**Benchtop wafer spin rinse dryer: product brief**

**Who needs it and why**
Small wafer fabs and research clean rooms rinse wafers after wet processing. They need them back clean and dry, a cassette at a time, without a floor-standing machine. We expect to build 120 machines a year.

**What it must do**
- Take one low-profile cassette with 25 wafers of 200 mm. The cassette is 203 mm long, 216 mm over its walls, 234 mm over its flanges and 112 mm over its legs. Slots are 6.35 mm apart. Full load 2.3 kg.
- Rinse with deionized water, then spin dry in nitrogen at 1,800 rpm or more. Cycle within 10 minutes.
- Judge the rinse by the purity of the outgoing water.
- Present the cassette ready to lift out within 10 s of the rotor stopping.
- Let the operator see inside during a run.

**Where it stands**
- Clean room bench.
- At most 450 mm wide, 850 mm high, and 800 mm deep including rear fittings but not hoses.
- At most 100 kg, dry and empty.

**Services**
- 120 V, 15 A outlet.
- Deionized water at 1.7 to 2.1 bar, at most 8 l/min.
- Nitrogen at 2.1 to 2.4 bar, at most 200 l/min.
- Both supplies arrive in 3/8 in (9.53 mm) tube. The drain hose has a 1-1/4 in bore.

**Safety and handling**
- The door cannot open while the rotor turns, even after a power cut.
- The door opens at least 110° and takes no more than 20 N at the handle.
- A blocked drain must not flood the bench.
- An emergency stop on the front.

**Cleanliness**
- Nothing that touches water, gas or wafers may rust, shed particles or leach ions.
- No lubricant or bearing wear may reach the wafers.

## Design

**What the brief comes down to**

At 2,000 rpm (ω = 209 rad/s), a tenth over the speed asked for, three loads govern.
- The full cassette's centre of mass lies about 21.5 mm under the axis. It pulls with 2.3 × 0.0215 × 209² ≈ 2,170 N.
- Each wafer weighs about 53 g, so every millimetre off the axis costs 2.3 N.
- The door sees any pressure trapped in the bowl.

**1. Electrics above the bowl**

The bowl is 306 wide outside. In a 450 mm cabinet with 10 mm skins and 20 mm frame tubes, 84 mm would remain beside it, and the row of switchgear on its rail is 108 mm deep. The electrics therefore go on a steel deck over the wet room. The cabinet becomes 400 wide and 735 high.

**2. An axis tilted 10°, front high**

A level bowl drains to neither end, and nothing urges the cassette inward. With 10° of tilt, water runs to the rear and the cassette rests against the rotor's back plate. The same tilt lets the door fall shut, and holds it open past 90°.

**3. Rotor: the cassette hangs on four bars**

- The nest's leg corners reach a radius of 130, so a 288 mm ring keeps about 14 mm of metal there. The bowl is 300 inside.
- Flat bars of 16 × 12 in 316L run under and over the cassette's flanges. Each lower bar carries half the cassette's pull and about 1,600 N of its own. With fixed ends over a 208 span, that gives about 95 MPa, against a yield of 170.
- The wafers sit 2.5 mm under the axis, so at full speed each is pressed into its slot with 5.8 N. Below about 600 rpm gravity wins at the top of each turn. Two retaining rods in PTFE sleeves therefore stand 1.2 mm from the wafers' edges.
- Each rod's 8 mm nose bears 12 N m, or 240 MPa. That rules out 316L; the rods are aged 17-4PH.
- Holes in the front ring balance the ring itself. The bars and retaining rods, which lie above the axis, offset the cassette.

**4. Direct drive**

A belt would shorten the machine, but it sheds dust beside the bowl and adds a second set of bearings. Depth is not short: the shaft's end lies 557 mm behind the plinth's front, in a 660 mm cabinet. A frameless brushless motor therefore drives the rotor directly. Its 2 N m at 2,000 rpm is 419 W.

The bearings stay outside the bowl. A labyrinth with a 0.7 mm gap is purged with about 16 l/min of nitrogen. Behind it come a gutter with a weep hole and a PTFE lip seal.

**5. Isolators in place of ballast**

The machine weighs about 80 kg, so the 100 kg limit leaves 20 kg for an inertia block. That is only about half of what bowl, rotor, door, motor and cradle already weigh. Bowl, door and motor form one unit on a steel cradle and four rubber isolators. A 5 mm gap round the door lets it move. A vibration switch is meant to stop a rotor without its cassette at about 250 rpm.

**6. A door that seals only when shut**

A compressed gasket 927 mm round, at 1 N/mm, needs over 900 N of closing force. The brief allows 20 N. An inflatable EPDM seal measures 295 when vented, in a seat turned to 301, so it clears by 3 mm a side. Nitrogen reaches it through the hollow lower hinge pin.

The door is 20 mm polypropylene with a polycarbonate window, 178 clear. Warm polypropylene outgrows the steel between the hinges, so the door has 2.5 mm of end play.

A spring shoots the lock's bolt and a solenoid draws it. The solenoid has power only through the drive's standstill relay. A relief valve and its hose keep the bowl under 0.12 bar: 850 N on the door, of which the lock takes about 420 N. It holds 1,000 N. Its bolt bears 25 mm above the upper of the two M4 screws that tie the handle, with its steel tongue, to the polypropylene door. Threaded into the door alone, that screw would take 420 × 105 / 80 ≈ 550 N: 14 MPa on 10 mm of thread, about the yield of warm polypropylene. The handle therefore has a welded steel lip, let 3 mm into the door's front, and both screws pass the door's edge into lugs on this lip. At the lock's 1,000 N, with only the lip's top 40 mm bearing, 1,000 × 105 / 87.5 = 1,200 N rest on a strip 5 mm wide: 6 MPa. The lower screw holds the other end with 200 N, or 10 MPa on 5 mm of door. Until a warm door has held 1,000 N on test, no rotor may turn behind it with anyone in front of it.

**7. Righting the rotor**

The motor could servo the rotor upright, but it would need power while the operator's hands are inside. Instead, a 50 mm pneumatic piston presses a roller into a notched heart cam. At 2.1 bar it gives 412 N. Less 110 N of spring and 25 N of friction, 277 N remain on a lever of at least 4 mm: 1.1 N m. The empty rotor and its drag need about 0.6 N m. A throttle spreads the 20 mm stroke over 5 s.

**8. Water, gas and drain**

- Seven flat-fan water jets of 1.35 mm, 27 apart, span the wafer stack. At 6.5 l/min the water leaves at 10.8 m/s, which at a flow coefficient of 0.8 takes about 0.9 bar. Valve and tubes have the rest.
- Seven gas jets of 0.85 mm pass about 150 l/min at 2.4 bar, heated by a 500 W in-line heater.
- The trough under the bowl keeps a 60 ml well for the resistivity cell, 3 mm under the outlet's weir.
- A level switch 35 mm over the weir cuts the water valve's solenoid directly, without the processor. The plinth is a drained tray.

**Making it, at 120 a year**

- **Cabinet, door, hinge blocks:** polypropylene, routed or milled. Rebates 3 mm deep locate the plinth's and hood's panels for hot-gas welding. Screw holes are wide, because the sheet grows.
- **Frame, deck, brackets:** 304 tube, bar and laser-cut sheet. Bends have an inside radius of one thickness.
- **Bowl and rotor:** 316L, with guide rods of 316LN, welded and electropolished. The bowl's seal seat is turned after welding; the rotor is balanced after welding.
- **Spray manifolds, valve block, labyrinth plate:** machined PVDF. Manifolds and valve block have straight galleries that a gun drill can reach.
- **Shaft, cam, retaining rods:** 17-4PH, turned and milled, aged and ground, with reliefs at the shaft's ground shoulders.
- **Motor housing, end bells, positioner body:** machined and anodised 6061.
- **Door seal:** the one piece with its own mould, since a hollow tyre with inward feet cannot be machined.
- **Bought:** motor stator and magnets, bearings, diaphragm valves, solenoids, nozzles, heaters, sensors, door lock, drive, switchgear, fittings, O-rings.

**Assembly order**

1. Weld plinth, frame, cradle, bowl, rotor, handle and hood.
2. Fit manifolds, heater blankets, probe, level switch and lock to the bowl.
3. Build the motor with cam and positioner. Bolt bowl and motor to the cradle, with the labyrinth plate held between them, then add the gas heater.
4. Slide this unit into the frame from the front, onto its isolators.
5. Fit the rotor through the mouth with one M8 bolt, then hang the door.
6. Fit valve shelf, utility plate and tubes, then deck, switchgear and controller.
7. Wire; test leaks and earth. Close the panels and hood, which carries the emergency stop, then test the interlocks.

**Check against the brief**

- **Size:** met. 400 wide, 735 high, about 699 deep to the end of the drain stub, where 450, 850 and 800 are allowed.
- **Mass:** met on an estimate of 80 kg; to be weighed.
- **Cassette:** met. The nest is 208 long for 203, and its opening is 218 wide for 216 over the walls, 240 for 234 over the flanges and 113.6 for 112 over the legs.
- **Speed:** designed for 2,000 rpm; to be tested.
- **Cycle:** to be tested. Rinse, blow-out and two drying steps are planned at just over 7 minutes.
- **Cassette presented in 10 s:** 5 s by the throttle; to be tested with an empty rotor at 2.1 bar.
- **Outgoing purity:** the cell in the trough reads it; the reading that ends the rinse is still to be set and tested.
- **View inside:** met, by the window, 178 clear.
- **Current:** not shown yet. The drive rectifies the mains, so its 500 W at a power factor of about 0.6 draw 6.9 A. With 4.2 A gas heater, 2.5 A blankets and 0.8 A controls that would make 14.4 A, and a 15 A circuit allows one plugged-in machine 12 A. The controller therefore never runs blankets and gas heater together, nor either of them while the rotor runs up, which may lengthen the drying. The run-up then draws 7.7 A. At full speed the drive only has drag to overcome; even if it took its whole 500 W beside the gas heater, that would be 6.9 + 4.2 + 0.8 = 11.9 A. That leaves 0.1 A on a guessed power factor, so the drive's real one and the rotor's drag must be known before release; if the sum passes 12 A, the gas heater must shrink or the drive needs power-factor correction. The draw while the rotor runs up and at full speed is to be tested.
- **Water:** about 6.8 l/min through the jets at 2.1 bar, plus what the bypass needle valve is set to pass, at most 1.2 l/min of the 8 allowed; to be tested.
- **Nitrogen:** about 166 l/min while drying; to be tested.
- **Service connections:** met. Two 3/8 in unions and a 31.75 mm drain stub.
- **Door:** it opens to 128° where 110° is asked, met. Its weight asks for about 3 N at the handle; friction is to be tested.
- **Locked while turning:** to be tested, with the lock's 1,000 N on the tongue of a warm door. The spring bolt needs no power to hold. After a power cut the rotor takes about 45 s to stop, and the door then needs the key release or returned power.
- **Blocked drain:** the level switch shuts the water valve; to be tested.
- **Emergency stop:** met, top middle of the front.
- **Cleanliness:** materials chosen to suit; particle counts, ions leached into the water, and the labyrinth's hold on grease and bearing wear to be tested.

Weak spots:
- The rotor is balanced only with its cassette in place. Each missing wafer adds about 6 N at full speed; a missing cassette would add 2,170 N, so the vibration switch is essential. This hazard stays open: the trip speed must be worked out from the isolators' stiffness and tried with an empty rotor, and it must be settled whether the switch, which only the control board reads, has to drop the contactor itself.
- The rotor passes the nozzle tips by only 2 mm as it goes in.
- The labyrinth gap depends on a motor mount ground to within 0.1 mm.

design.py (build123d, millimetres) builds the pieces and their assembly, and ends with product, the parts list, where each made piece names the folder of its shop programs. Its other words: bodies: what moves as one, the first standing still; joins: how the copies of a body hold; joints: a tree, each at 0 in the pose drawn; after: joints that move first; holds_by: the pair that keeps a setting, or hand, or load; stops: copies that meet at the end of a range; springs: their two ends; order: each copy with the way it comes from, and how far; show: about six seconds of the product at work; yearly: how many are made in a year; spec: the ratings, loads, sizes and flows of such a product; drives: what moves each axis; tools: tool points with their payload; harnesses: wires and cables with their ends, holds and runs, cut to length. Part 1 of 7:

FILE: design.py
"""Benchtop spin rinse dryer for one cassette of 25 wafers of 200 mm."""

from math import copysign, cos, radians, sin, sqrt, tan

from build123d import *


# ---------------------------------------------------------------- standards
PITCH = {3: 0.5, 4: 0.7, 5: 0.8, 6: 1, 8: 1.25, 9.73: 0.907, 12: 1.5, 13.16: 1.337, 16: 1.5}
BSP_8TH, BSP_4TH, BSP_L, PORT_DEPTH = 9.73, 13.16, 8, 10.5  # ISO 7-1 Rp 1/8 and 1/4 ports for taper fittings, engaged length, tapped depth
CLEAR = {3: 3.4, 4: 4.5, 5: 5.5, 6: 6.6, 8: 9}
CAP_HEAD = {3: (5.5, 2.5), 4: (7, 3), 5: (8.5, 4), 6: (10, 5), 8: (13, 6)}  # ISO 4762: head, key
BUTTON_HEAD = {3: (5.7, 1.65, 2), 4: (7.6, 2.2, 2.5), 5: (9.5, 2.75, 3), 8: (14, 4.4, 5)}  # ISO 7380: head, height, key
CLINCH = {3: (4.2, 6.3, 1.5), 4: (5.4, 7.9, 2), 5: (6.4, 8.7, 2)}  # self-clinching nut: hole, body, height
RIVET_NUT_D, RIVET_NUT_HEAD, RIVET_NUT_GRIP, RIVET_NUT_L = 7, 8, 3.5, 9.5  # flush rivet nut M5, as set
PFA_D, PFA_BORE, PFA_BEND = 9.53, 6.35, 30  # 3/8 in PFA tube
VENT_D, ROUTER_R = 2.5, 5.5
WIDE_HOLE, CLOSE_HOLE, STANDOFF_D = 6, 3.2, 4.2  # for M5 with room to align, for M3, and for a self-clinching standoff
KEY_ROOM, RELIEF_W, RELIEF_DEPTH = 0.3, 2, 0.3  # over a DIN 6885 key; the relief at a ground shoulder
FITTING_L, SOCKET = 26, 12  # compression fitting: length outside its port, and the tube's depth in it
UNION_IN, UNION_OUT = 22, 26  # bulkhead union: length each side of its hexagon's face

# ---------------------------------------------------------------- cabinet
WIDTH, HEIGHT = 400, 735
DEPTH = 660
SKIN, FRONT_T = 10, 20
FOOT_H, PLINTH_TOP, SEAM_Z, SEAM_GAP = 3, 55, 511, 0.5
LAP = 3  # the rebates that locate the polypropylene panels for welding
TILT = 10
EDGE_R, HOOD_R, SEAM_EDGE, BEVEL = 3, 4, 1.5, 3
HALF, INNER = WIDTH / 2, WIDTH / 2 - SKIN
FLOOR_TOP, PLINTH_H, BACK, HOOD_UNDER = FOOT_H + SKIN, PLINTH_TOP - FOOT_H, DEPTH - SKIN, HEIGHT - SKIN
PLINTH_WALL, FOOT_HOLE = 6, 9  # the welded frame has 4 of room each side, and its feet 2
PLINTH_IN = HALF - PLINTH_WALL
GUTTER_X, GUTTER_Y, GUTTER_W, GUTTER_DEPTH, TRAY_DRAIN_Z = -70, 40, 16, 4, 16  # leads spills under the frame's bars to the tray's drain
FRONT_L = (SEAM_Z - PLINTH_TOP) / cos(radians(TILT))
HOOD_Y = (SEAM_Z - PLINTH_TOP) * tan(radians(TILT))
HOOD_JOINT_Y = HOOD_Y + SKIN - LAP
AXIS_X, AXIS_UP = -10.5, 247

# SLOPE lies on the leaning front: x to the right, y up the slope, z out. BOWL is the same on the rotor's axis.
SLOPE = Location((0, 0, PLINTH_TOP), (90 - TILT, 0, 0))
BOWL = SLOPE * Pos(AXIS_X, AXIS_UP)
# FACE lies on the hood's front and REAR on the frame's back: x to the right, y up, z toward the operator.
FACE = Location((0, HOOD_Y, 0), (90, 0, 0))
REAR = Location((0, BACK, 0), (90, 0, 0))

CAP_AT, CAP_BORE, CAP_SINK = [(-176, 12.5), (176, 12.5)], 11, 10
LIMITER_D, LIMITER_BORE, LIMITER_HEAD = 9, 6.8, 1  # headed steel sleeves under M6 screws in polypropylene
BUTTON_X, START_UP, STOP_UP, WELL_D, WELL_DEPTH = -166.5, 49, 98, 36, 12
BUTTON_HOLE, BUTTON_TRAVEL, PLATE_T = 22.5, 3, 1.5  # IEC 60947-5-1 22 mm mounting hole
BUTTON_MID, BUTTON_PITCH = (START_UP + STOP_UP) / 2, STOP_UP - START_UP
BUTTON_SEAT_W, BUTTON_PLATE_T, BUTTON_SCREWS = 44, 3, [(-14, 0), (14, 0)]
EMO_Z, EMO_PLATE, EMO_TRAVEL, GUARD_D, GUARD_H = 667.5, 59.5, 5, 50, 8
EMO_SCREWS = [(21.5, 21.5), (-21.5, -21.5)]
LEGEND_Z, LEGEND_SCREWS, SIGN_T = 704, [(-14.5, 0), (14.5, 0)], 3
NAME_AT, NAME_SIZE = (-124.5, 711.5), (145, 37.5)
STATUS_AT, STATUS_SIZE = (78.5, 684), (96.5, 92)
LEGEND_SIZE = (37, 13)
PLUG_WELD_X = 35  # both plates are plug-welded from inside the hood
PANEL_Z, PANEL_W, PANEL_H, PANEL_R = 563, 229, 71, 6.5  # the controller's opening
FRONT_LOW, FRONT_TOP, LOW_EDGE = 1.2, FRONT_L - 1, 1  # the front panel's ends, up the slope
REBATE, LIP_T, TONGUE_W, TONGUE_H = 4, 5, 366, 12
EMO_HOLE, PLUG_WELD_D, PILOT_HOLE, PILOT_DEPTH = 44, 16, 2.2, 9
AIR_SLOT, AIR_GRID, AIR_FIELDS = (80, 7), (100, 16, 3, 3), [(0, 190), (0, 440)]

# ---------------------------------------------------------------- frame
TUBE, TUBE_WALL, SHEET = 20, 2, 2
RAIL_X, CROSS_L = INNER - TUBE / 2, 2 * (INNER - TUBE)
BASE_Y, FRAME_Y = 15, 112  # the frame is set against the plinth's rear wall, and has 5 of room in front
POST_Y = (FRAME_Y + TUBE / 2, BACK - TUBE / 2)
BASE_Z, BASE_TOP = FLOOR_TOP + TUBE / 2, FLOOR_TOP + TUBE
FRAME_TOP = SEAM_Z - SHEET
TOP_Z, POST_TOP = FRAME_TOP - TUBE / 2, FRAME_TOP - TUBE
POST_L, BASE_RAIL_L, TOP_RAIL_L = POST_TOP - BASE_TOP, BACK - BASE_Y, BACK - FRAME_Y
TUBE_R, BAR_W, TAB_W, TAB_T = 2.5, 30, 20, 6
FOOT_Y, LOW_CROSS_Y = (45, 610), 590
SIDE_SCREW_Z, REAR_SCREW_Z, UTILITY_SCREW_Z = (95, 455), (160, 430), (68, 118)
PANEL_HOLE, PANEL_BORE, PANEL_SINK = 7, 12, 3.5  # wide holes let the polypropylene grow
DECK_SCREW_X, POWER_SCREW_X = 145, 110
DECK_HALF, DECK_LIP = INNER - 0.25, 27
HOOD_SCREWS, HOOD_REAR_SCREW = [(180, 525), (560, 525)], (634, 700)
UTILITY_TOP, UTILITY_EARTH, INLET_Z, INLET_HOLE, DRAIN_HOLE = 132, (-150, 115), 100, 20.5, 40
ISOLATOR_U, ISOLATOR_Y, ISOLATOR_H, BAR_T = 143, (165, 440), 30, 10
CRADLE_Z, CRADLE_T, CRADLE_Y = FLOOR_TOP + BAR_T + ISOLATOR_H, 3, (145, 460)
CRADLE_FOOT_W, CRADLE_HEEL_H, CRADLE_NOSE_Z, TIE_AT = 33, 30, -121, (156, 62)
CRADLE_WAIST_V, CRADLE_WAIST_R = -100, 12  # the waist bears the moment of the overhung bowl and rotor
MOUNT_LOW, ARCH_W, ARCH_H, ARCH_R = -170, 150, 60, 20
TIE_MOUNT_H = 4.5

# ---------------------------------------------------------------- door, in BOWL
DOOR_HALF, DOOR_TOP, DOOR_LOW, DOOR_T, DOOR_GAP = 160, 171, -201, 20, 5
DOOR_CUT_TOP, DOOR_CUT_LOW, DOOR_R, HINGE_R = 91, 110.5, 11, 3.5
DOOR_SWING, DOOR_HEEL_R = 128, 8
HINGE_U, HINGE_W, HINGE_WIDE, HINGE_HIGH = 153, -7, 31.5, 48.5
HINGE_SCREW_U, HINGE_SCREW_V, HINGE_SINK, HINGE_EDGE = 137.5, 15, 7, 1
HINGE_TOP_V, HINGE_LOW_V = DOOR_TOP - HINGE_HIGH / 2, DOOR_LOW + HINGE_HIGH / 2
WASHER_T, HINGE_GAP, PIN_D, PIN_L, PIN_SEAT, PIN_MOUTH, PIN_FIT = 1.6, 4, 6, 40, 20, 7, 0.1
DOOR_PLAY = 2.5  # end play: at 70 C the door outgrows the steel between its hinges by 1.7
PIN_GROOVES, PIN_WAY_L = {PIN_L - 6: 4.5, 6: 4.4}, 22  # an O-ring in the door and one in the block: place and root
NOTCH_U, NOTCH_TOP, NOTCH_LOW = 126, DOOR_TOP - HINGE_HIGH - HINGE_GAP, DOOR_LOW + HINGE_HIGH + WASHER_T
VIEW_D, VIEW_BEVEL, WINDOW_SCREW_R, WINDOW_BORE, WINDOW_SINK = 178, 9.5, 126, 8.5, 4
WINDOW_D, WINDOW_SEAT, WINDOW_Z, WINDOW_T, WINDOW_LEAD, WINDOW_WASHER_T = 294, 279.6, -13, 25, 1, 0.5
SEAL_ROOT, SEAL_D, SEAL_Z, SEAL_W, SEAL_WALL, SEAL_SIDE = 279, 295, -DOOR_T, 15, 1.5, 2  # vented, it swings past the bowl's mouth with 2.3 to spare
SEAL_FOOT_W, SEAL_FOOT_H, SEAL_BAND_W, SEAL_SQUEEZE = 5, 2.5, 1.5, 0.6
CORE_D, CORE_W, CORE_BORE, CORE_RIB_W, CORE_HOLES = 290, 10.6, 280, 4.5, 4  # the ring inside the seal
SEAL_PORT = (70, -99)  # beside a window screw, where the swollen seal cannot lift the door off the port's O-ring
SEAL_PORT_SEAT, FACE_RING_DEPTH, GAS_WAY, SEAL_FEED_U, SEAL_FEED_D = 7, 1.15, 3, 149.5, 8.5
BALL_PLUG, BALL_SEAT = 4, 3.8  # the ball is sunk, and the polypropylene closes behind it
HANDLE_U, HANDLE_L, HANDLE_OUT, HANDLE_GRIP, HANDLE_SCREW_V = -157, 135, 17, 16.5, 40
HANDLE_LIP_W, HANDLE_LIP_T, HANDLE_LIP_PLAY, HANDLE_RIB = 12, 3, 0.5, 5  # the lip takes the door lock's 1000 N; the ribs of the door lie between handle and lugs
HANDLE_LUG_W, HANDLE_LUG_L, HANDLE_LUG_R, HANDLE_LUG_DEPTH = 5, 14, 2.4, 11
BUMPER_AT, BUMPER_D, BUMPER_HOLE = (-148, -72), 10, 6.5  # the shut door rests on it, 1 clear of the bowl's lip
TONGUE_V, TONGUE_Z, TONGUE_LEAD = (40.5, HANDLE_L / 2), -49, 3  # the handle's tongue is the door lock's actuator
# the door lock's head, solenoid case, mouth and bolt, each from and to in x, y and z
LOCK_HEAD, LOCK_CASE = ((-167, -151), (37, 86), (-51, -32)), ((-154, -134), (78, 148), (-84, -34))
LOCK_MOUTH, LOCK_BOLT = ((-163, -155.5), (39, 70.5), (-50, -32)), ((-165, -153), (62.5, 77), (-39, -35))
LOCK_STROKE, LOCK_PLAY, LOCK_RISE, LOCK_SCREWS = 7, 1, 2, [(96, -42), (114, -78)]  # the tongue rises by 1.5 as the door warms
LOCK_TAB_T, LOCK_TAB_V = 5, (88, 122)

# ---------------------------------------------------------------- bowl, in BOWL
BOWL_R, BOWL_WALL = 150, 3
BOWL_OUT = BOWL_R + BOWL_WALL
LIP_Z, MOUTH_R, MOUTH_L, MOUTH_LEAD = -21, 150.5, 20, 1.5  # the seal's seat is turned after welding
FRONT_PLATE_Z, FRONT_PLATE_T, FRONT_PLATE_RIM, SEAL_FEED_HOLE = -25, 6, 12, 16
REAR_PLATE_Z, REAR_PLATE_T, MOUNT_T, MOUNT_R = -322, 8, 10, 125
MOUNT_Z = REAR_PLATE_Z - REAR_PLATE_T
STUD_R, SEAL_BORE, SEAL_LEAD, SEAL_FLANGE = 110, 100, 1.5, 112
TROUGH_W, TROUGH_V, TROUGH_Z, WELD_LAND = 48, -205, -70, 4  # its floor falls below the outlet, which is the weir of a well of 60 ml
DRAIN_SLOTS, SLOT_W, SLOT_R = [(-140, 120), (REAR_PLATE_Z, 24)], 40, 8  # middle and length; the second runs out at the low rear edge
DRAIN_D, DRAIN_WALL, DRAIN_BORE, DRAIN_V, DRAIN_FALL, DRAIN_L = 31.75, 1.6, 28.5, -166, 1, 360  # takes hose of 1-1/4 in bore
BOSS_D, BOSS_L, BOSS_HOLE = 20, 12, 12
CELL_AT, LEVEL_AT = (-190.5, -305), (-164, -212)  # the cell's top lies 3 under the weir; the level switch 35 over it, and 5 under the rotor's rim
CELL_GROMMET_V = -168
RINSE_ANGLE, DRY_ANGLE = 60, 150  # one o'clock and ten o'clock
JETS, JET_PITCH, JET_FIRST = 7, 27, -107  # each fan of 65 degrees is 58 wide at the wafers' edge
WATER_JET, GAS_JET = 1.35, 0.85  # seven pass 6.5 l/min of water with 1.9 bar at the machine's inlet, or 150 l/min of nitrogen at 2.4 bar
NOZZLE_R, NOZZLE_HEAD, NOZZLE_FLATS, NOZZLE_BORE, FAN_NOTCH = 154, 8, 12, 4, 1.5
NOZZLE_HOLE, NOZZLE_SEAT, NOZZLE_SEAT_DEPTH = 15.5, 22.2, 1.8  # a nozzle stands free in the shell, and an O-ring seals round the hole
JET_Z = [JET_FIRST - k * JET_PITCH for k in range(JETS)]
MANIFOLD_W, MANIFOLD_H, MANIFOLD_EDGE, MANIFOLD_Z, GALLERY_UP, GALLERY_D, FEED_Z = 32, 25, 1, -92, 13, 8, -290
SADDLE_H = BOWL_OUT - sqrt(BOWL_OUT**2 - (MANIFOLD_W / 2) ** 2)  # the underside is hollowed to the shell
MANIFOLD_STUD_Y, MANIFOLD_STUD_L, MANIFOLD_HOLE, SMALL_WASHER_T = 10.5, 35, 5.5, 0.8  # wide holes let a hot manifold grow
STUD_COLLAR_D, STUD_COLLAR_H, COLLAR_ROOM_D, COLLAR_ROOM_H = 6.5, 1, 8, 1.5  # the weld at each stud's foot, and the recess over it
MANIFOLD_STUDS = [(JET_PITCH / 2 - z, (-1) ** k * MANIFOLD_STUD_Y) for k, z in enumerate(JET_Z[:-1])]
VENT_ANGLE, VENT_Z, VENT_VALVE_H = 90, -60, 24  # with the drain shut, relief valve and hose keep the bowl under 0.12 bar: 420 N on the door lock
RELIEF_OUTLET, BARB_D, BARB_L = (0, -28, 14), 10, 18  # for hose of 10 bore
OVERFLOW_AT, OVERFLOW_THREAD, OVERFLOW_NECK = (150, 72), 16, 12  # where the relief hose leaves the cabinet
EAR_V, EAR_W, EAR_HOLE = 172, 40, 20  # for a hoist's shackle
BLANKET_ANGLES, BLANKET_ARC, BLANKET_Z, BLANKET_L, BLANKET_T, BLANKET_PATCH = (-20, 205, 105), 72, -100, 200, 1.5, 6
THERMOSTAT_ANGLE, THERMOSTAT_Z, THERMOSTAT_H = 100, (-170, -230), 18  # on the top blanket, the hottest
HEATER_D, HEATER_L = 28, 168
SPIGOT_D, SPIGOT_L, SPIGOT_PLAY, SPIGOT_ROOT, SPIGOT_RING_Z, SPIGOT_MOUTH = 14, 10, 0.1, 10.8, -6, 15.5  # the heater's outlet slides in the manifold on an O-ring
ADAPTER_D, ADAPTER_L, ADAPTER_FLATS, ADAPTER_TAP, ADAPTER_GAP = 20, 14, 17, 9.5, 1

# ---------------------------------------------------------------- rotor, in BOWL
ROTOR_D, ROTOR_Z, ROTOR_T, ROTOR_EDGE = 288, -290, 8, 1.5
GUIDE_AT, GUIDE_D, GUIDE_HOLE = (60, -103), 6.35, 6.4
NEST_L, RING_T = 208, 12  # SEMI 200 mm low-profile cassette, 203 long
WAFER_D, WAFER_OFFSET, RETAINER_GAP = 200, 2.5, 1.2
LOAD_KG, LOAD_OFFSET = 2.3, 21.5  # the full cassette, and its centre of mass under the axis: estimates
SUPPORT_AT, SUPPORT_W, SUPPORT_H, SUPPORT_R = [(117, 16), (112, 35.5)], 16, 12, 3  # flat bars under and over the cassette's flanges
SUPPORT_FIT, SUPPORT_LEAD = 0.1, 1.5
RETAINER_D, SLEEVE_D, SLEEVE_BORE, RETAINER_ANGLE, RETAINER_TAP = 10, 13, 9.95, 20, (5, 9.5)
SLEEVE_NOSE_D, SLEEVE_NOSE_L = 11, 10  # a taper leads the first wafer under the sleeve
# At 2000 rpm each end of a retaining rod bears 340 N and 12 N m: 110 MPa in the plate's reamed hole, 65 in the ring's, and 235 in the rod.
RETAINER_HEAD_D, RETAINER_NOSE_D, RETAINER_CONE, RETAINER_GRIP = 10.5, 8, 4, 0.02
RETAINER_R = WAFER_D / 2 + RETAINER_GAP + SLEEVE_D / 2
RETAINER_AT = (RETAINER_R * sin(radians(RETAINER_ANGLE)), RETAINER_R * cos(radians(RETAINER_ANGLE)) - WAFER_OFFSET)
# These holes balance the front ring in its own plane. The rods then offset the loaded cassette at its middle, and leave no couple.
BALANCE_R, BALANCE_D, BALANCE_ANGLES = 123, 28, (43, 60, 82)
TRIM_R, TRIM_ANGLES, REAR_TRIM_ANGLES = 132, (70, -34), (70, -20)  # these holes hold ring and plate for milling, and are opened to balance the welded rotor
NEST_LEG_V, NEST_FLOOR_V, NEST_WALL_V = -119, -99, -52
NEST_R, NEST_ROOM, NEST_LEAD = 5, 2, 0.8
GUSSET_L, GUSSET_H, GUSSET_TOE, GUSSET_T = 80, 18, 2, 3  # they keep the guide rods from bowing at full speed
HUB_Z, HUB_D, HUB_L, HUB_FLANGE_D, HUB_FLANGE_T, HUB_PILOT = ROTOR_Z - ROTOR_T, 40, 34, 90, 8, 2
ROTOR_BOLT_HOLE, ROTOR_BOLT_SEAT, ROTOR_BOLT_SINK = 8.4, 10.5, 0.75  # the seat of an O-ring of 1 mm cord
MAZE_GAP, MAZE_IN, MAZE_OUT, MAZE_H = 0.7, 28.5, 34.5, 3  # the labyrinth's raised ring
PLENUM_IN, PLENUM_OUT, PLENUM_DEPTH, MAZE_HOLES = 23.5, 39.5, 5, 8

# ---------------------------------------------------------------- motor and positioner, in MOTOR
MOTOR_Z = MOUNT_Z - MOUNT_T
MOTOR = BOWL * Pos(0, 0, MOTOR_Z)
MOTOR_D, FLANGE_D, FLANGE_T, MOTOR_SCREW_R, BELL_SCREW_R = 144, 184, 16, 82, 66
HOUSING_END, MOTOR_END, REGISTER_L, BELL_BORE, BELL_SINK, BELL_WAY, PORT_FLAT = -132, -150, 5, 9.5, 6, 6.5, 1
STATOR_D, STATOR_BORE, STATOR_Z, STACK, STATOR_SLOTS, POLES, AIR_GAP, MAGNET_T = 120, 70, -54, 50, 18, 6, 0.7, 3.5
# Shaft seal, shielded bearings and motor drag with 0.13 N m.
FRONT_BEARING, FRONT_BEARING_Z = (30, 62, 16, 40.2), -32  # 6206: bore, outside, width, inner ring
REAR_BEARING, REAR_BEARING_Z = (25, 52, 15, 33.6), -142  # 6205
ROLLER = (6, 19, 6, 10.2)  # 626
LIP_SEAL, LIP_SEAL_Z, LIP_STOP_D, LIP_GUTTER_D = (30, 40, 7), -14, 36, 42  # ISO 16589: shaft, seat, width
WEEP_D, WEEP_Z = 2, -5.5  # drains the gutter before the seal, and loses only 7 of the purge's 16 l/min even at the relief valve's 20 mbar
WAVE_H, WINDING_D, WINDING_END = 2, 110, STATOR_Z - STACK - 19
LEAD_R, LEAD_ANGLES = 51, (255, 285)  # both cables leave the winding's rear end along the axis
SEAL_RING_Z, SEAL_RING_ROOT, SEAL_SPIGOT = REAR_PLATE_Z - 3 - MOTOR_Z, 95.2, -2
PURGE_R, PURGE_D = 35, 0.8  # this orifice gives the labyrinth 16 l/min of nitrogen at 2.4 bar
GLAND_THREAD, SMALL_GLAND_THREAD, GLAND_TAP, LEAD_HOLE = 16, 12, 12, 10  # EN 60423 M16 x 1.5 and M12 x 1.5
GLAND = {GLAND_THREAD: (19, 15.2, 21.2, 25), SMALL_GLAND_THREAD: (15, 12, 16.8, 22)}  # flats, neck, cap, height
CORD_D, MOTOR_CABLE_D, HALL_CABLE_D = 9.3, 6.9, 5.7
NOSE_D, NOSE_Z, COLLAR_D, MAGNET_BORE, TAIL_D, REAR_BOSS_R = 25, 40, 38, 32, 20, 33
NOSE_SHOULDER = HUB_Z - HUB_L - MOTOR_Z
# DIN 6885 keys: width, height, length, depth in the shaft, shaft, place
NOSE_KEY, MAGNET_KEY, CAM_KEY = (8, 7, 22, 4, NOSE_D, 24), (10, 8, 32, 5, MAGNET_BORE, -79), (6, 6, 18, 3.5, TAIL_D, -167)
CAM_Z, CAM_L, CAM_R, CAM_THROW, CAM_NOTCH, CAM_T, CAM_BOSS, CAM_EDGE_R = -152, 30, 30, 8, 2, 7, 34, 3
DISC_Z, DISC_D, DISC_T, DISC_SLOTS, DISC_SLOT_W, DISC_SLOT_DEPTH = CAM_Z - CAM_L, 70, 3, 6, 18, 8
PICKUP_V, PICKUP_HOLE, BRACKET_W, BRACKET_TOP, BRACKET_RIM, PICKUP_SCREWS = 48, 8.4, 38, 70, 11, [(-11, 62), (11, 62)]
STAY_T, STAY_ROOT, STAY_NECK, STAY_RIM, STAY_SCREWS = 8, [(40, 18), (40, -10)], 24, 5, [(48, -1), (62, 8)]
STAY_REACH, STAY_PLAY, STAY_SLIT, STAY_LUG_W, STAY_LUG_L, PINCH_Y = BOWL_OUT + GALLERY_UP, 0.2, 2, 16, 29, -23.5
KEEPER_D, KEEPER_T, KEEPER_SCREW_R = 86, 3, 37
SHAKE_AT, SHAKE_D, SHAKE_L, SHAKE_STUD = (-54, -12), 20, 45, 8  # the vibration switch stops a rotor without its cassette at 250 rpm, below the isolators' resonance
# Its throttle passes 0.8 l/min, for a stroke of 5 s: the rotor meets the notch, which holds 0.7 J, at 13 rpm at most, with 0.11 J.
RAM_Z, RAM_STROKE, RAM_U, RAM_L, RAM_W, RAM_NOSE, RAM_GUIDE, RAM_ROD = -170, 20, 52, 87, 60, 22, 28, 20
ROLLER_U = CAM_R - CAM_THROW - CAM_NOTCH + ROLLER[1] / 2 + RAM_STROKE
RAM_H, RAM_EDGE, RAM_SPRING, RAM_HEAD, RAM_CAP_T, RAM_SPIGOT = 2 * (MOTOR_END - RAM_Z), 2, 44, 10, 8, 5
RAM_LEAD, RAM_KEY_Z, RAM_KEY_W, RAM_KEY_FLOOR, FORK_W, FORK_DEPTH = 0.8, 16, 4.5, 7.5, 7.6, 10.5
RAM_RECESS_D, RAM_RECESS, THROTTLE_OUTLET = 18, 0.5, (18, 0, 8)
RAM_MAGNET, RAM_MAGNET_X, RAM_MAGNET_SEAT = (6, 3), 19, (6.1, 3.2)
RAM_SENSOR_Z, RAM_SENSOR_L, RAM_SENSOR_W, RAM_SENSOR_H, RAM_SENSOR_FOOT, RAM_SENSOR_SCREWS = 70, 32, 8, 9, 3, [(-10, 14), (10, 14)]
RAM_SCREWS, RAM_CAP_SCREWS = [(9, -18), (9, 18)], [(x, y) for x in (-24, 24) for y in (-24, 24)]
RAM = MOTOR * Location((RAM_U, 0, RAM_Z), (0, 90, 0))  # z points away from the cam, x to the rear
PISTON_D, PISTON_ROOT, SPRING_BOSS_D, SPRING_BOSS_L = 50, 46.5, 30.5, 6
SPRING_WIRE, RAM_SPRING_D, RAM_SPRING_FREE, RAM_SPRING_COILS = 2.5, 36.5, 87, 5  # 75 to 110 N; the O-ring, in PTFE grease, drags with 25 N
GROOVE_W = {1: 1.5, 2: 2.6, 3: 4}  # ISO 3601-2 O-ring grooves, by cord

# ---------------------------------------------------------------- valves
SHELF_Z, SHELF_T, SHELF_Y, SHELF_TONGUE, SHELF_SCREW_Y = 360, 3, (465, 545), (-73, 63, 585), (480, 530)
SHELF_SHIM = 2  # peeled to suit the welded frame
SHELF_IN = CROSS_L / 2 - SHELF_SHIM - SHELF_T
BLOCK_X, BLOCK_Y, BLOCK_W, BLOCK_H, PORT_Z = (-132, 136), 500, 56, 44, -28
BLOCK = Pos(0, BLOCK_Y, SHELF_Z + BLOCK_H)
VALVES = ["dry valve", "bowl purge valve", "manifold purge valve", "water valve"]
VALVE_PITCH, VALVE_FIRST, VALVE_LIFT = 55, -88, 2.5
VALVE_X = [VALVE_FIRST + k * VALVE_PITCH for k in range(len(VALVES))]
VALVE_W, VALVE_H, VALVE_SCREWS, PILOT_Z = 36, 44, [(x, y) for x in (-13.5, 13.5) for y in (-13.5, 13.5)], 31
VALVE_PORT, VALVE_PORT_D, VALVE_RING_SEAT = 5, 6, 12.2  # inlet and outlet lie on a diagonal, so far from the valve's middle each way
VALVE_PORTS, VALVE_Y, OUTLET_Y = [(-VALVE_PORT, VALVE_PORT), (VALVE_PORT, -VALVE_PORT)], -VALVE_PORT, -2 * VALVE_PORT
DRY_X, PURGE_X, BLOW_X = (x + VALVE_PORT for x in VALVE_X[:3])  # the gas valves' outlets
WATER_X = VALVE_X[3] - VALVE_PORT  # the water valve's inlet
WEIR_Z, DIAPHRAGM_D, DIAPHRAGM_T, INDICATOR_D = 8, 24, 3, 4
BRANCH_D, BYPASS_D, PRESSURE_WAY, CHECK_D, CHECK_L, CHECK_BORE, CHECK_GRIP = 7, 6, 4, 8, 14, 2, 0.1
FILTER_X, FILTER_L, FILTER_HOLE, RINSE_X = -114, 130, 28, 121
# The supply's switch is set to 1.8 bar, which valves and positioner need; that of the heater's gas, behind the dry valve, to 1 bar.
PRESSURE_PORTS, PRESSURE_SWITCH_L = [(FILTER_X, BLOCK_W / 2, PORT_Z), (DRY_X, BLOCK_W / 2, -10)], 38
RINSE_SWITCH_PORT = (62, -BLOCK_W / 2, PORT_Z)  # behind the water valve: 1 bar there proves 5.6 l/min through the jets
BYPASS_AT, BYPASS_THREAD, BYPASS_IN, BYPASS_OUT = (140, INLET_Z), 12, 18, 12
BLOCK_SCREWS = [(-57, 19), (47, -21), (110, 21)]
PILOT_BAR = Pos(-5, 567.5, SHELF_Z + 20)
PILOT_BAR_SIZE, PILOT_PITCH, PILOT_PORT_Z, PILOT_GALLERY_Y = (132, 25, 20), 16, -13, -3.5
PILOT_GALLERY, PILOT_FEED, SOLENOID_BASE, SOLENOID_H = 4.2, 1.6, 14, 42
PILOT_X = [(k - 3) * PILOT_PITCH for k in range(7)]  # the supply, then six solenoids
PILOT_BAR_SCREWS, SOLENOID_SCREWS = [(-60, 6), (60, 6)], [(-4.8, -8.5), (4.8, 8.5)]
SEAL_SWITCH_AT, SEAL_SWITCH_HOLE, SEAL_SWITCH_L = (PILOT_X[-1], -PILOT_GALLERY_Y), 11, 32  # under the outlet of the door seal's solenoid

# ---------------------------------------------------------------- controller, in PANEL
FASCIA_T, KEY_T = 2, 2.5
PANEL = FACE * Pos(0, PANEL_Z, -SKIN - 0.3 - FASCIA_T)  # on the chassis's front
CASE_W, CASE_H, CASE_D, CASE_T = 244, 80, 160, 2
DISPLAY_AT, DISPLAY_SIZE = (-13.5, 22.5), (197, 23)
KEY_Y, KEY_H, MODE_X, MODE_W, TWIN_X, TWIN_W, TWIN_SPAN = -6, 18.5, -15.5, 18, (19.5, 64.5), 39, 10.5
TACT_X = [MODE_X] + [x + s * TWIN_SPAN for x in TWIN_X for s in (-1, 1)]
ROCKER_AT, ROCKER_SEAT, KEY_R = (99.5, 10.5), (15.6, 21.6), 3
ROCKER_HOLE, TACT_HOLE, DISPLAY_BOARD, CONTROL_BOARD = (12.9, 19.2), 11, (202, 68), (200, 100)
STANDOFF_L, BOARD_T = 10, 1.6
DISPLAY_POSTS = [(-106, 5), (-106, -26), (-30, -6), (-3, -22), (42, -6), (80, -22)]
DIGITS_X = {"step": -82, "time": -23.5, "speed": 56}
CONTROL_Z, CONTROL_POSTS = -107, [(x, y) for x in (-95, 0, 95) for y in (-45, 42.5)]
COVER_SCREWS, CASE_FEET = [(-26, -30), (-26, -130)], [(x, z) for x in (-110, 110) for z in (-46, -140)]
# Molex Micro-Fit headers at the control board's rear edge, each of another size
SOCKET_X = {"front": -81.5, "cabinet": -60.5, "drive": -41, "emergency stop": -20, "sensors": 16.5, "valves": 46.5, "probe": 78}
PEG_Y, PEG_D, PEG_SPAN = 45.4, 3, {"front": 4.7, "cabinet": 7.7, "sensors": 10.7, "valves": 22.7, "probe": 7.7}  # the wider headers have two pegs
SOCKET_SLOTS, SOCKET_SLOT_Y, SOCKET_SLOT_H = [(-92, -12), (3, 90)], -22, 16
HOOD_SOCKET_L, HOOD_SOCKET_UP = 19, 5
RIBBON_X, RIBBON_NETS = -60, ["+5V", "+5V", "GND", "SCK", "GND", "MOSI", "GND", "LOAD", "GND", "KEY1", "KEY2", "KEY3", "KEY4", "KEY5"]
SOCKET_NETS = {  # the sounder and the door seal's solenoid, the sixth, stay on after an emergency stop until the rotor stands
    "cabinet": ["VIN", "DOOR", "SAFE", "SAFE", "+24V", "GND", "COIL", "HEAT1", "HEAT2", "BEEP"],
    "emergency stop": ["+24V", "SAFE"],
    "front": ["+24V", "+24V", "STILL", "SAFE", "START", "STOP", "UNLOCK", "DOOR"],
    "drive": ["DOOR", "+24V", "SPEED", "RUN", "STILL", "GND"],
    "valves": [*3 * ["SAFE"], "DRAINED", "SAFE", *4 * ["+24V"], "GND", *[f"VALVE{k}" for k in range(1, 7)], "GAS", "TACHO", "STEADY", "GND"],
    "probe": ["CELL_A", "CELL_B", "TEMP", "GND", "GND"],
    "rocker": ["VRAW", "+24V"],
    "display": RIBBON_NETS,
    "sensors": ["+24V", "+24V", "SAFE", "", "", "", "BACK", "UPRIGHT", "FLOW", "DRAINED", "GND", "GND"],
}
SOCKETS = {name: f"J{k}" for k, name in enumerate(SOCKET_NETS, 1)}

# ---------------------------------------------------------------- electrics on the deck
DECK = Pos(0, 0, SEAM_Z)
DIN_Y, DIN_L, DIN_H, DIN_SCREW_X = 520, 330, 7.5, (-157, 157)  # EN 60715 TH 35 rail
# units on the rail: width, length, height of the shoulders, height, clamps in a row, rows a side; each clamp takes one wire
FUSE, BREAKER, CONTACTOR, SUPPLY = (18, 80, 42, 58, 2, 1), (36, 85, 44, 68, 2, 1), (45, 77, 50, 86, 8, 1), (40, 90, 50, 100, 4, 1)
RELAY, TERMINAL, END_STOP = (22.5, 90, 50, 98, 2, 1), (6, 48, 32, 39, 1, 1), (6, 44, 24, 32, 0, 1)
LONG_TERMINAL, DISTRIBUTOR, CLAMP_DROP, CLAMP_TIER = (6, 87, 32, 39, 1, 1), (6, 80, 50, 56, 1, 3), 12, 8
RAIL = {"End stop-1": (148, END_STOP), "Fuse holder-1": (136, FUSE), "Distribution terminal-1": (124, DISTRIBUTOR), "Distribution terminal-2": (118, DISTRIBUTOR),
        "Circuit breaker-1": (97, BREAKER), "Main contactor-1": (56.5, CONTACTOR), "Heater fuse holder-1": (25, FUSE), "Long earth terminal-1": (13, LONG_TERMINAL),
        "Power supply-1": (-15, SUPPLY), "Heater relay-1": (-51, RELAY), "Heater relay-2": (-79, RELAY), "Distribution terminal-3": (-98, DISTRIBUTOR),
        "Distribution terminal-4": (-104, DISTRIBUTOR), "Terminal block-1": (-110, TERMINAL), "Earth terminal-1": (-116, TERMINAL), "Terminal block-2": (-122, TERMINAL),
        "Earth terminal-2": (-128, TERMINAL), "Earth terminal-3": (-134, TERMINAL), "End stop-2": (-140, END_STOP)}
CONTROL_DUCT, MAINS_DUCT, DUCT_W, DUCT_PITCH = (430, 180, 40), (602, 300, 60), 25, 20  # y, length, height
DRIVE_AT, DRIVE_SCREWS = (70, 358), [(x, y) for x in (-77, 77) for y in (-35, 35)]
DRIVE_HALF, DRIVE_LEDGE, DRIVE_SOCKET_Y, DRIVE_SOCKET_X = 68, 24, 40, {"hall": -47, "brake": -22, "mains": -1, "motor": 23}
RESISTOR_AT, RESISTOR_HALF, RESISTOR_SCREWS = (-130, 372), 33, [(-20, -18.5), (20, 18.5)]
GROMMET_HOLE, LOCK_WASHER_T = 25, 1.8
DECK_GLAND_AT = {GLAND_THREAD: (155, 434), SMALL_GLAND_THREAD: (104, 434)}  # they grip the motor's two cables
GROMMET_AT = {"probe": (152, 175), "valves": (45, 286), "front": (-152, 175), "bowl": (-104, 466), "gas": (-148, 466), "sensors": (12, 286)}
EARTH_NUT_H, LUG_T = 3.2, 0.8
FAN_AT, FAN_SIZE, FAN_T, FAN_PITCH = (-110, 660), 80, 25, 71.5
GLAND_AT, ISOLATOR_SWITCH_AT, SWITCH_BODY = (50, 615), (125, 665), (50, 36, 45)
VENT_AT, VENT_SLOT, VENT_PITCH, VENT_SLOTS = (0, 675), (62, 5.5), 9, 7
SOUNDER_AT, SOUNDER_L = (-160, 595), 38


# ================================================================ features
UP, DOWN, RIGHT, LEFT, AFT, FORE = (0, 0, 1), (0, 0, -1), (1, 0, 0), (-1, 0, 0), (0, 1, 0), (0, -1, 0)
STANDING = (Align.CENTER, Align.CENTER, Align.MIN)


def at(point, way=UP):
    """A place at point whose z runs along way."""
    return Plane(origin=point, z_dir=way).location


def spot(frame, *point):
    """A point of frame in the product's coordinates."""
    return (frame * Pos(*point)).position


def heading(frame, *way):
    return spot(frame, *way) - frame.position


def ring_of(radius, count, start=0, z=0):
    turns = [radians(start + 360 * k / count) for k in range(count)]
    return [(radius * cos(a), radius * sin(a), z) for a in turns]


def both_sides(*points):
    return [(side * u, v) for u, v in points for side in (-1, 1)]


def level(points, z=0):
    return [(u, v, z) for u, v in points]


def outline(points, plane=Plane.XY):
    with BuildSketch(plane) as sketch:
        with BuildLine():
            Polyline(*points, close=True)
        make_face()
    return sketch.sketch


def rounded(width, height, radius, centre=(0, 0), z=0):
    with BuildSketch(Plane.XY.offset(z)) as sketch:
        with Locations(centre):
            RectangleRounded(width, height, radius)
    return sketch.sketch


def hexagon(flats, z):
    with BuildSketch(Plane.XY.offset(z)) as sketch:
        RegularPolygon(flats / 2, 6, major_radius=False)
    return sketch.sketch


def folded(points, thickness, plane):
    """The section of a sheet whose middle runs through points; inside radius one thickness."""
    with BuildSketch(plane) as sketch:
        with BuildLine():
            FilletPolyline(*points, radius=1.5 * thickness)
        trace(line_width=thickness)
    return sketch.sketch


def turn(points, mode=Mode.ADD):
    """Revolves a half section of (radius, z) about z."""
    revolve(outline(points, Plane.XZ), Axis.Z, mode=mode)


def disc(d, z0, z1, mode=Mode.ADD):
    with Locations((0, 0, min(z0, z1))):
        Cylinder(d / 2, abs(z1 - z0), align=STANDING, mode=mode)


def block(xs, ys, zs, mode=Mode.ADD):
    with Locations((min(xs), min(ys), min(zs))):
        Box(*(abs(b - a) for a, b in (xs, ys, zs)), align=Align.MIN, mode=mode)


def drill(points, way, d, depth):
    with Locations(*[at(p, way) for p in points]):
        Cylinder(d / 2, depth, align=STANDING, mode=Mode.SUBTRACT)


def drill_point(points, way, d):
    with Locations(*[at(p, way) for p in points]):
        Cone(d / 2, 0, d / 2 / tan(radians(59)), align=STANDING, mode=Mode.SUBTRACT)


def tap(points, way, d, depth):
    """Blind tapped holes; the core hole runs two pitches further."""
    drill(points, way, d, depth)
    drill(points, way, core_hole(d, PITCH[d]), depth + 2 * PITCH[d])


def core_hole(d, pitch):
    return round(d - pitch + 0.01, 1)


def countersink(points, way, d):
    with Locations(*[at(p, way) for p in points]):
        Cone(d / 2, d / 4, d / 4, align=STANDING, mode=Mode.SUBTRACT)


def groove(root, z, width):
    """A groove round the outside, down to the diameter root."""
    turn([(root / 2, z - width / 2), (root / 2 + 4, z - width / 2), (root / 2 + 4, z + width / 2), (root / 2, z + width / 2)], Mode.SUBTRACT)


def top_face(piece):
    return piece.faces().filter_by(Plane.XY).sort_by(Axis.Z)[-1]


def make_sleeve(outside, bore, length):
    with BuildPart() as piece:
        disc(outside, 0, length)
        disc(bore, 0, length, Mode.SUBTRACT)
    return piece.part


# ================================================================ standard parts
def shank(d, length):
    tip = min(0.12 * d, 0.6)
    return [(d / 2, 0), (d / 2, tip - length), (d / 2 - tip, -length), (0, -length)]


def make_cap_screw(d, length):
    head, key = CAP_HEAD[d]
    with BuildPart() as piece:
        turn([(0, d), (head / 2 - 0.1 * d, d), (head / 2, 0.9 * d), (head / 2, 0), *shank(d, length)])
        extrude(hexagon(key, d), -0.55 * d, mode=Mode.SUBTRACT)
    return piece.part


def make_button_screw(d, length):
    head, high, key = BUTTON_HEAD[d]
    with BuildPart() as piece:
        with BuildSketch(Plane.XZ):
            with BuildLine():
                rim, crown = (head / 2, 0.15 * high), (0.21 * head, high)
                Polyline(rim, (head / 2, 0), *shank(d, length), (0, high), crown)
                RadiusArc(crown, rim, 0.55 * head)
            make_face()
        revolve(axis=Axis.Z)
        extrude(hexagon(key, high), -0.6 * high, mode=Mode.SUBTRACT)
    return piece.part


def make_tapping_screw(d=2.9, length=9.5, head=5.5, high=2.4):
    with BuildPart() as piece:
        turn([(0, high), (head / 2, high), (head / 2, 0), (d / 2, 0), (d / 2, 0.8 * d - length), (0.3, -length), (0, -length)])
        fillet(top_face(piece).edges(), 1.2)
        block((-1.4, 1.4), (-0.3, 0.3), (1.1, high), Mode.SUBTRACT)
        block((-0.3, 0.3), (-1.4, 1.4), (1.1, high), Mode.SUBTRACT)
    return piece.part


def make_stud(d, length, key=0):
    """A threaded stud or, with a key size, a set screw."""
    with BuildPart() as piece:
        turn([(0, 0), *shank(d, length)])
        if key:
            extrude(hexagon(key, 0), -0.4 * length, mode=Mode.SUBTRACT)
    return piece.part


def make_nut(d, flats, high, collar=0):
    with BuildPart() as piece:
        extrude(hexagon(flats, 0), high)
        turn([(0, 0), (flats / 2, 0), (0.6 * flats, 0.1 * d), (0.6 * flats, high - 0.1 * d), (flats / 2, high), (0, high)], Mode.INTERSECT)
        if collar:
            turn([(0, high), (0.47 * flats, high), (0.4 * flats, high + collar), (0, high + collar)])
        disc(d, 0, high + collar, Mode.SUBTRACT)
    return piece.part


def make_dowel(d, length):
    with BuildPart() as piece:
        disc(d, 0, length)
        chamfer(piece.edges().filter_by(GeomType.CIRCLE), 0.1 * d)
    return piece.part


def make_ball(d):
    with BuildPart() as piece:
        Sphere(d / 2)
    return piece.part


def make_limiter(length):
    with BuildPart() as piece:
        disc(LIMITER_D + 0.08, 0, length)
        disc(CAP_BORE - 0.2, length - LIMITER_HEAD, length)
        disc(LIMITER_BORE, 0, length, Mode.SUBTRACT)
    return piece.part


def make_rivet_nut():
    body, head = RIVET_NUT_D / 2, RIVET_NUT_HEAD / 2
    with BuildPart() as piece:
        turn([(2.8, 0), (head, 0), (body, body - head), (body, -RIVET_NUT_L), (2.5, -RIVET_NUT_L), (2.5, -RIVET_NUT_GRIP), (2.8, -RIVET_NUT_GRIP)])
    return piece.part


def make_clinch_nut(d):
    hole, body, high = CLINCH[d]
    with BuildPart() as piece:
        turn([(d / 2, high), (body / 2, high), (body / 2, 0), (hole / 2, 0), (hole / 2, -0.9), (d / 2, -0.9)])
    return piece.part


def make_tie_mount():
    with BuildPart() as piece:
        extrude(rounded(19, 19, 2), 1.5)
        block((-4, 4), (-4, 4), (0, TIE_MOUNT_H))
        block((-4, 4), (-2, 2), (1.5, TIE_MOUNT_H - 1.2), Mode.SUBTRACT)
    return piece.part


def make_o_ring(bore, cord):
    with BuildPart() as piece:
        Torus((bore + cord) / 2, cord / 2)
    return piece.part


def make_inner_ring(bore, outside, width, ring):
    return make_sleeve(ring, bore, width)


def make_outer_ring(bore, outside, width, ring):
    """With the balls' room and both shields."""
    with BuildPart() as piece:
        add(make_sleeve(outside, ring + 0.1, width))
        for z, way in ((0, UP), (width, DOWN)):
            drill([(0, 0, z)], way, outside + bore - ring, 0.3)
    return piece.part


def key_place(width, high, length, sunk, shaft, z):
    """On the floor of a keyway at the top of the shaft."""
    return Plane(origin=(0, shaft / 2 - sunk, z), x_dir=UP, z_dir=AFT).location


def make_key(width, high, length, *seat):
    with BuildPart() as piece:
        with BuildSketch():
            SlotOverall(length, width)
        extrude(amount=high)
    return piece.part


# ================================================================ cabinet: routed polypropylene
FEET = both_sides(*[(RAIL_X, y) for y in FOOT_Y])
DRAIN = at(spot(BOWL, 0, DRAIN_V, MOUNT_Z)) * Rot(-90 - DRAIN_FALL, 0, 0)
DRAIN_OUT_Z = DRAIN.position.Z - (BACK - DRAIN.position.Y) * tan(radians(DRAIN_FALL))


def panel_holes(points, way):
    drill(points, way, PANEL_HOLE, SKIN)
    drill(points, way, PANEL_BORE, PANEL_SINK)


def make_plinth_floor():
    with BuildPart() as piece:
        block((-PLINTH_IN - LAP, PLINTH_IN + LAP), (SKIN - LAP, BACK + LAP), (0, SKIN))
        drill(level(FEET), UP, FOOT_HOLE, SKIN)
        with BuildSketch(Plane.XY.offset(SKIN)):
            SlotCenterPoint((GUTTER_X, DEPTH), (GUTTER_X, GUTTER_Y), GUTTER_W)
        extrude(amount=-GUTTER_DEPTH, mode=Mode.SUBTRACT)
    return piece.part


def plinth_end():
    """Its outer face is z = 0; its back is rebated for the floor and the sides."""
    block((-HALF, HALF), (0, PLINTH_H), (LAP - SKIN, 0))
    block((-PLINTH_IN, PLINTH_IN), (SKIN, PLINTH_H), (-SKIN, 0))


def make_plinth_front():
    with BuildPart() as piece:
        plinth_end()
        fillet(top_face(piece).edges().filter_by(Axis.Y), EDGE_R)
        extrude(outline([(PLINTH_H - SEAM_EDGE, 0), (PLINTH_H, 0), (PLINTH_H, -SEAM_EDGE)], Plane.YZ), HALF, both=True, mode=Mode.SUBTRACT)
    return piece.part


def make_plinth_side():
    end = DEPTH / 2 - SKIN + LAP
    with BuildPart() as piece:
        block((-end, end), (0, PLINTH_H), (-PLINTH_WALL, 0))
        block((-end, end), (0, SKIN), (-PLINTH_WALL, LAP - PLINTH_WALL), Mode.SUBTRACT)
    return piece.part


def make_plinth_rear():
    with BuildPart() as piece:
        plinth_end()
        drill([(-AXIS_X, DRAIN_OUT_Z - FOOT_H, 0)], DOWN, DRAIN_HOLE, SKIN)
        drill([(-GUTTER_X, TRAY_DRAIN_Z - FOOT_H, 0)], DOWN, BSP_4TH, SKIN)
    return piece.part


def make_hose_nipple():
    with BuildPart() as piece:
        disc(BSP_4TH, -BSP_L, 0)
        extrude(hexagon(14, 0), 6)
        disc(BARB_D, 6, 6 + BARB_L)
        disc(GALLERY_D, -BSP_L, 6 + BARB_L, Mode.SUBTRACT)
    return piece.part


def door_shape(grow=0):
    """The door's six-sided outline with its hinge blocks, grown all round."""
    corners = [(DOOR_HALF, DOOR_LOW), (DOOR_HALF, DOOR_TOP), (DOOR_CUT_TOP - DOOR_HALF, DOOR_TOP), (-DOOR_HALF, DOOR_TOP - DOOR_CUT_TOP),
               (-DOOR_HALF, DOOR_LOW + DOOR_CUT_LOW), (DOOR_CUT_LOW - DOOR_HALF, DOOR_LOW)]
    with BuildSketch() as sketch:
        Polygon(*corners, align=None)
        fillet(sketch.vertices(), DOOR_R)
        if grow:
            offset(amount=grow)
    return sketch.sketch


def front_shape():
    """The tongue at the top stands behind the hood"""
    with BuildSketch() as sketch:
        with Locations((0, FRONT_LOW)):
            Rectangle(WIDTH, FRONT_TOP - FRONT_LOW, align=(Align.CENTER, Align.MIN))
            Rectangle(TONGUE_W, FRONT_TOP + TONGUE_H - FRONT_LOW, align=(Align.CENTER, Align.MIN))
        fillet(sketch.vertices().filter_by_position(Axis.X, -INNER, INNER), ROUTER_R)
    return sketch.sketch

def make_front_panel():
    with BuildPart() as piece:
        extrude(front_shape(), -FRONT_T)
        edges = top_face(piece).edges().sort_by(Axis.X)
        fillet([edges[0], edges[-1]], EDGE_R)
        top = [(FRONT_TOP - SEAM_EDGE, 0), (FRONT_TOP, -SEAM_EDGE), (FRONT_TOP, -SKIN), (FRONT_TOP + TONGUE_H, -SKIN), (FRONT_TOP + TONGUE_H, 0)]
        low = [(FRONT_LOW + LOW_EDGE, 0), (FRONT_LOW, -LOW_EDGE), (FRONT_LOW, 0)]
        for edge in (top, low):
            extrude(outline(edge, Plane.YZ), HALF, both=True, mode=Mode.SUBTRACT)
        block((-HALF, HALF), (0, REBATE), (-FRONT_T, -LIP_T), Mode.SUBTRACT)  # rebated over the plinth
        with BuildSketch():
            with Locations((AXIS_X, AXIS_UP)):
                add(door_shape(DOOR_GAP))
            with Locations((BUTTON_X, START_UP), (BUTTON_X, STOP_UP)):
                Circle(WELL_D / 2)
        extrude(amount=-FRONT_T, mode=Mode.SUBTRACT)
        chamfer([edge for wire in top_face(piece).inner_wires() for edge in wire.edges()], BEVEL)
        with BuildSketch(Plane.XY.offset(-WELL_DEPTH)):
            with Locations((BUTTON_X, BUTTON_MID)):
                SlotCenterToCenter(BUTTON_PITCH, BUTTON_SEAT_W, rotation=90)
        extrude(amount=-FRONT_T, mode=Mode.SUBTRACT)
        drill([(BUTTON_X + u, BUTTON_MID + v, -WELL_DEPTH) for u, v in BUTTON_SCREWS], UP, PILOT_HOLE, PILOT_DEPTH)
        drill(level(CAP_AT), DOWN, LIMITER_D, FRONT_T)
        drill(level(CAP_AT), DOWN, CAP_BORE, CAP_SINK + LIMITER_HEAD)
    return piece.part


def make_screw_cap():
    with BuildPart() as piece:
        disc(15.5, 0, 3.5)
        fillet(top_face(piece).edges(), 2)
        turn([(4.5, 0), (CAP_BORE / 2 + 0.045, 0), (CAP_BORE / 2 + 0.045, -3), (CAP_BORE / 2 - 0.3, -3.8), (4.5, -3.8)])
    return piece.part


def make_side_panel(side):
    """side: 1 right, -1 left. The inner face lies on x = 0."""
    low, high = PLINTH_TOP + SEAM_GAP, SEAM_Z - SEAM_GAP
    front = [(FRONT_T / cos(radians(TILT)) + (z - PLINTH_TOP) * tan(radians(TILT)), z) for z in (high, low)]
    with BuildPart() as piece:
        extrude(outline([*front, (DEPTH, low), (DEPTH, high)], Plane.YZ), SKIN, dir=RIGHT)
        panel_holes([(SKIN, y, z) for y in POST_Y for z in SIDE_SCREW_Z], LEFT)
        if side < 0:
            mirror(about=Plane.YZ, mode=Mode.REPLACE)
    return piece.part


def make_left_panel():
    return make_side_panel(-1)


def make_right_panel():
    return make_side_panel(1)


REAR_SCREWS = both_sides(*[(RAIL_X, z) for z in REAR_SCREW_Z])


def make_rear_panel():
    with BuildPart() as piece:
        block((1 - INNER, INNER - 1), (UTILITY_TOP + 1, POST_TOP - 1), (-SKIN, 0))
        panel_holes(level(REAR_SCREWS, -SKIN), UP)
        with BuildSketch():  # air for the motor
            with Locations(*AIR_FIELDS), GridLocations(*AIR_GRID):
                SlotOverall(*AIR_SLOT)
        extrude(amount=-SKIN, mode=Mode.SUBTRACT)
    return piece.part


def make_hood_front():
    with BuildPart() as piece:
        with BuildSketch() as face:
            with Locations((0, SEAM_Z)):
                Rectangle(WIDTH, HEIGHT - SEAM_Z, align=(Align.CENTER, Align.MIN))
            fillet(face.vertices().group_by(Axis.Y)[-1], HOOD_R + 1)
        extrude(amount=LAP - SKIN)
        block((-INNER, INNER), (SEAM_Z, HOOD_UNDER), (-SKIN, 0))
        fillet(top_face(piece).edges().sort_by(Axis.Y)[1:], HOOD_R)
        extrude(outline([(SEAM_Z + SEAM_EDGE, 0), (SEAM_Z, 0), (SEAM_Z, -SEAM_EDGE)], Plane.YZ), HALF, both=True, mode=Mode.SUBTRACT)
        extrude(rounded(PANEL_W, PANEL_H, PANEL_R, (0, PANEL_Z)), -SKIN, mode=Mode.SUBTRACT)
        chamfer(top_face(piece).inner_wires()[0].edges(), BEVEL)
        drill([(0, EMO_Z, 0)], DOWN, EMO_HOLE, SKIN)
        pilots = [(x, EMO_Z + y, 0) for x, y in EMO_SCREWS] + [(x, LEGEND_Z + y, 0) for x, y in LEGEND_SCREWS]
        drill(pilots, DOWN, PILOT_HOLE, SKIN)
        drill([(x + side * PLUG_WELD_X, z, 0) for x, z in (NAME_AT, STATUS_AT) for side in (-1, 1)], DOWN, PLUG_WELD_D, SKIN)
    return piece.part


def make_hood_top():
    with BuildPart() as piece:
        block((-HALF, HALF), (HOOD_JOINT_Y, DEPTH), (LAP, SKIN))
        block((-INNER, INNER), (HOOD_JOINT_Y, DEPTH), (0, SKIN))
        fillet(top_face(piece).edges().filter_by(Axis.Y), HOOD_R + 1)
    return piece.part


def make_hood_side(side):
    with BuildPart() as piece:
        block((0, SKIN), (HOOD_JOINT_Y, DEPTH), (SEAM_Z, HOOD_UNDER + LAP))
        panel_holes([(SKIN, y, z) for y, z in (*HOOD_SCREWS, HOOD_REAR_SCREW)], LEFT)
        if side < 0:
            mirror(about=Plane.YZ, mode=Mode.REPLACE)
    return piece.part


def make_hood_left_side():
    return make_hood_side(-1)


def make_hood_right_side():
    return make_hood_side(1)


def make_name_plate():
    with BuildPart() as piece:
        extrude(rounded(*NAME_SIZE, 0.5), SIGN_T)
    return piece.part


def make_status_plate():
    with BuildPart() as piece:
        extrude(rounded(*STATUS_SIZE, 0.5), SIGN_T)
    return piece.part
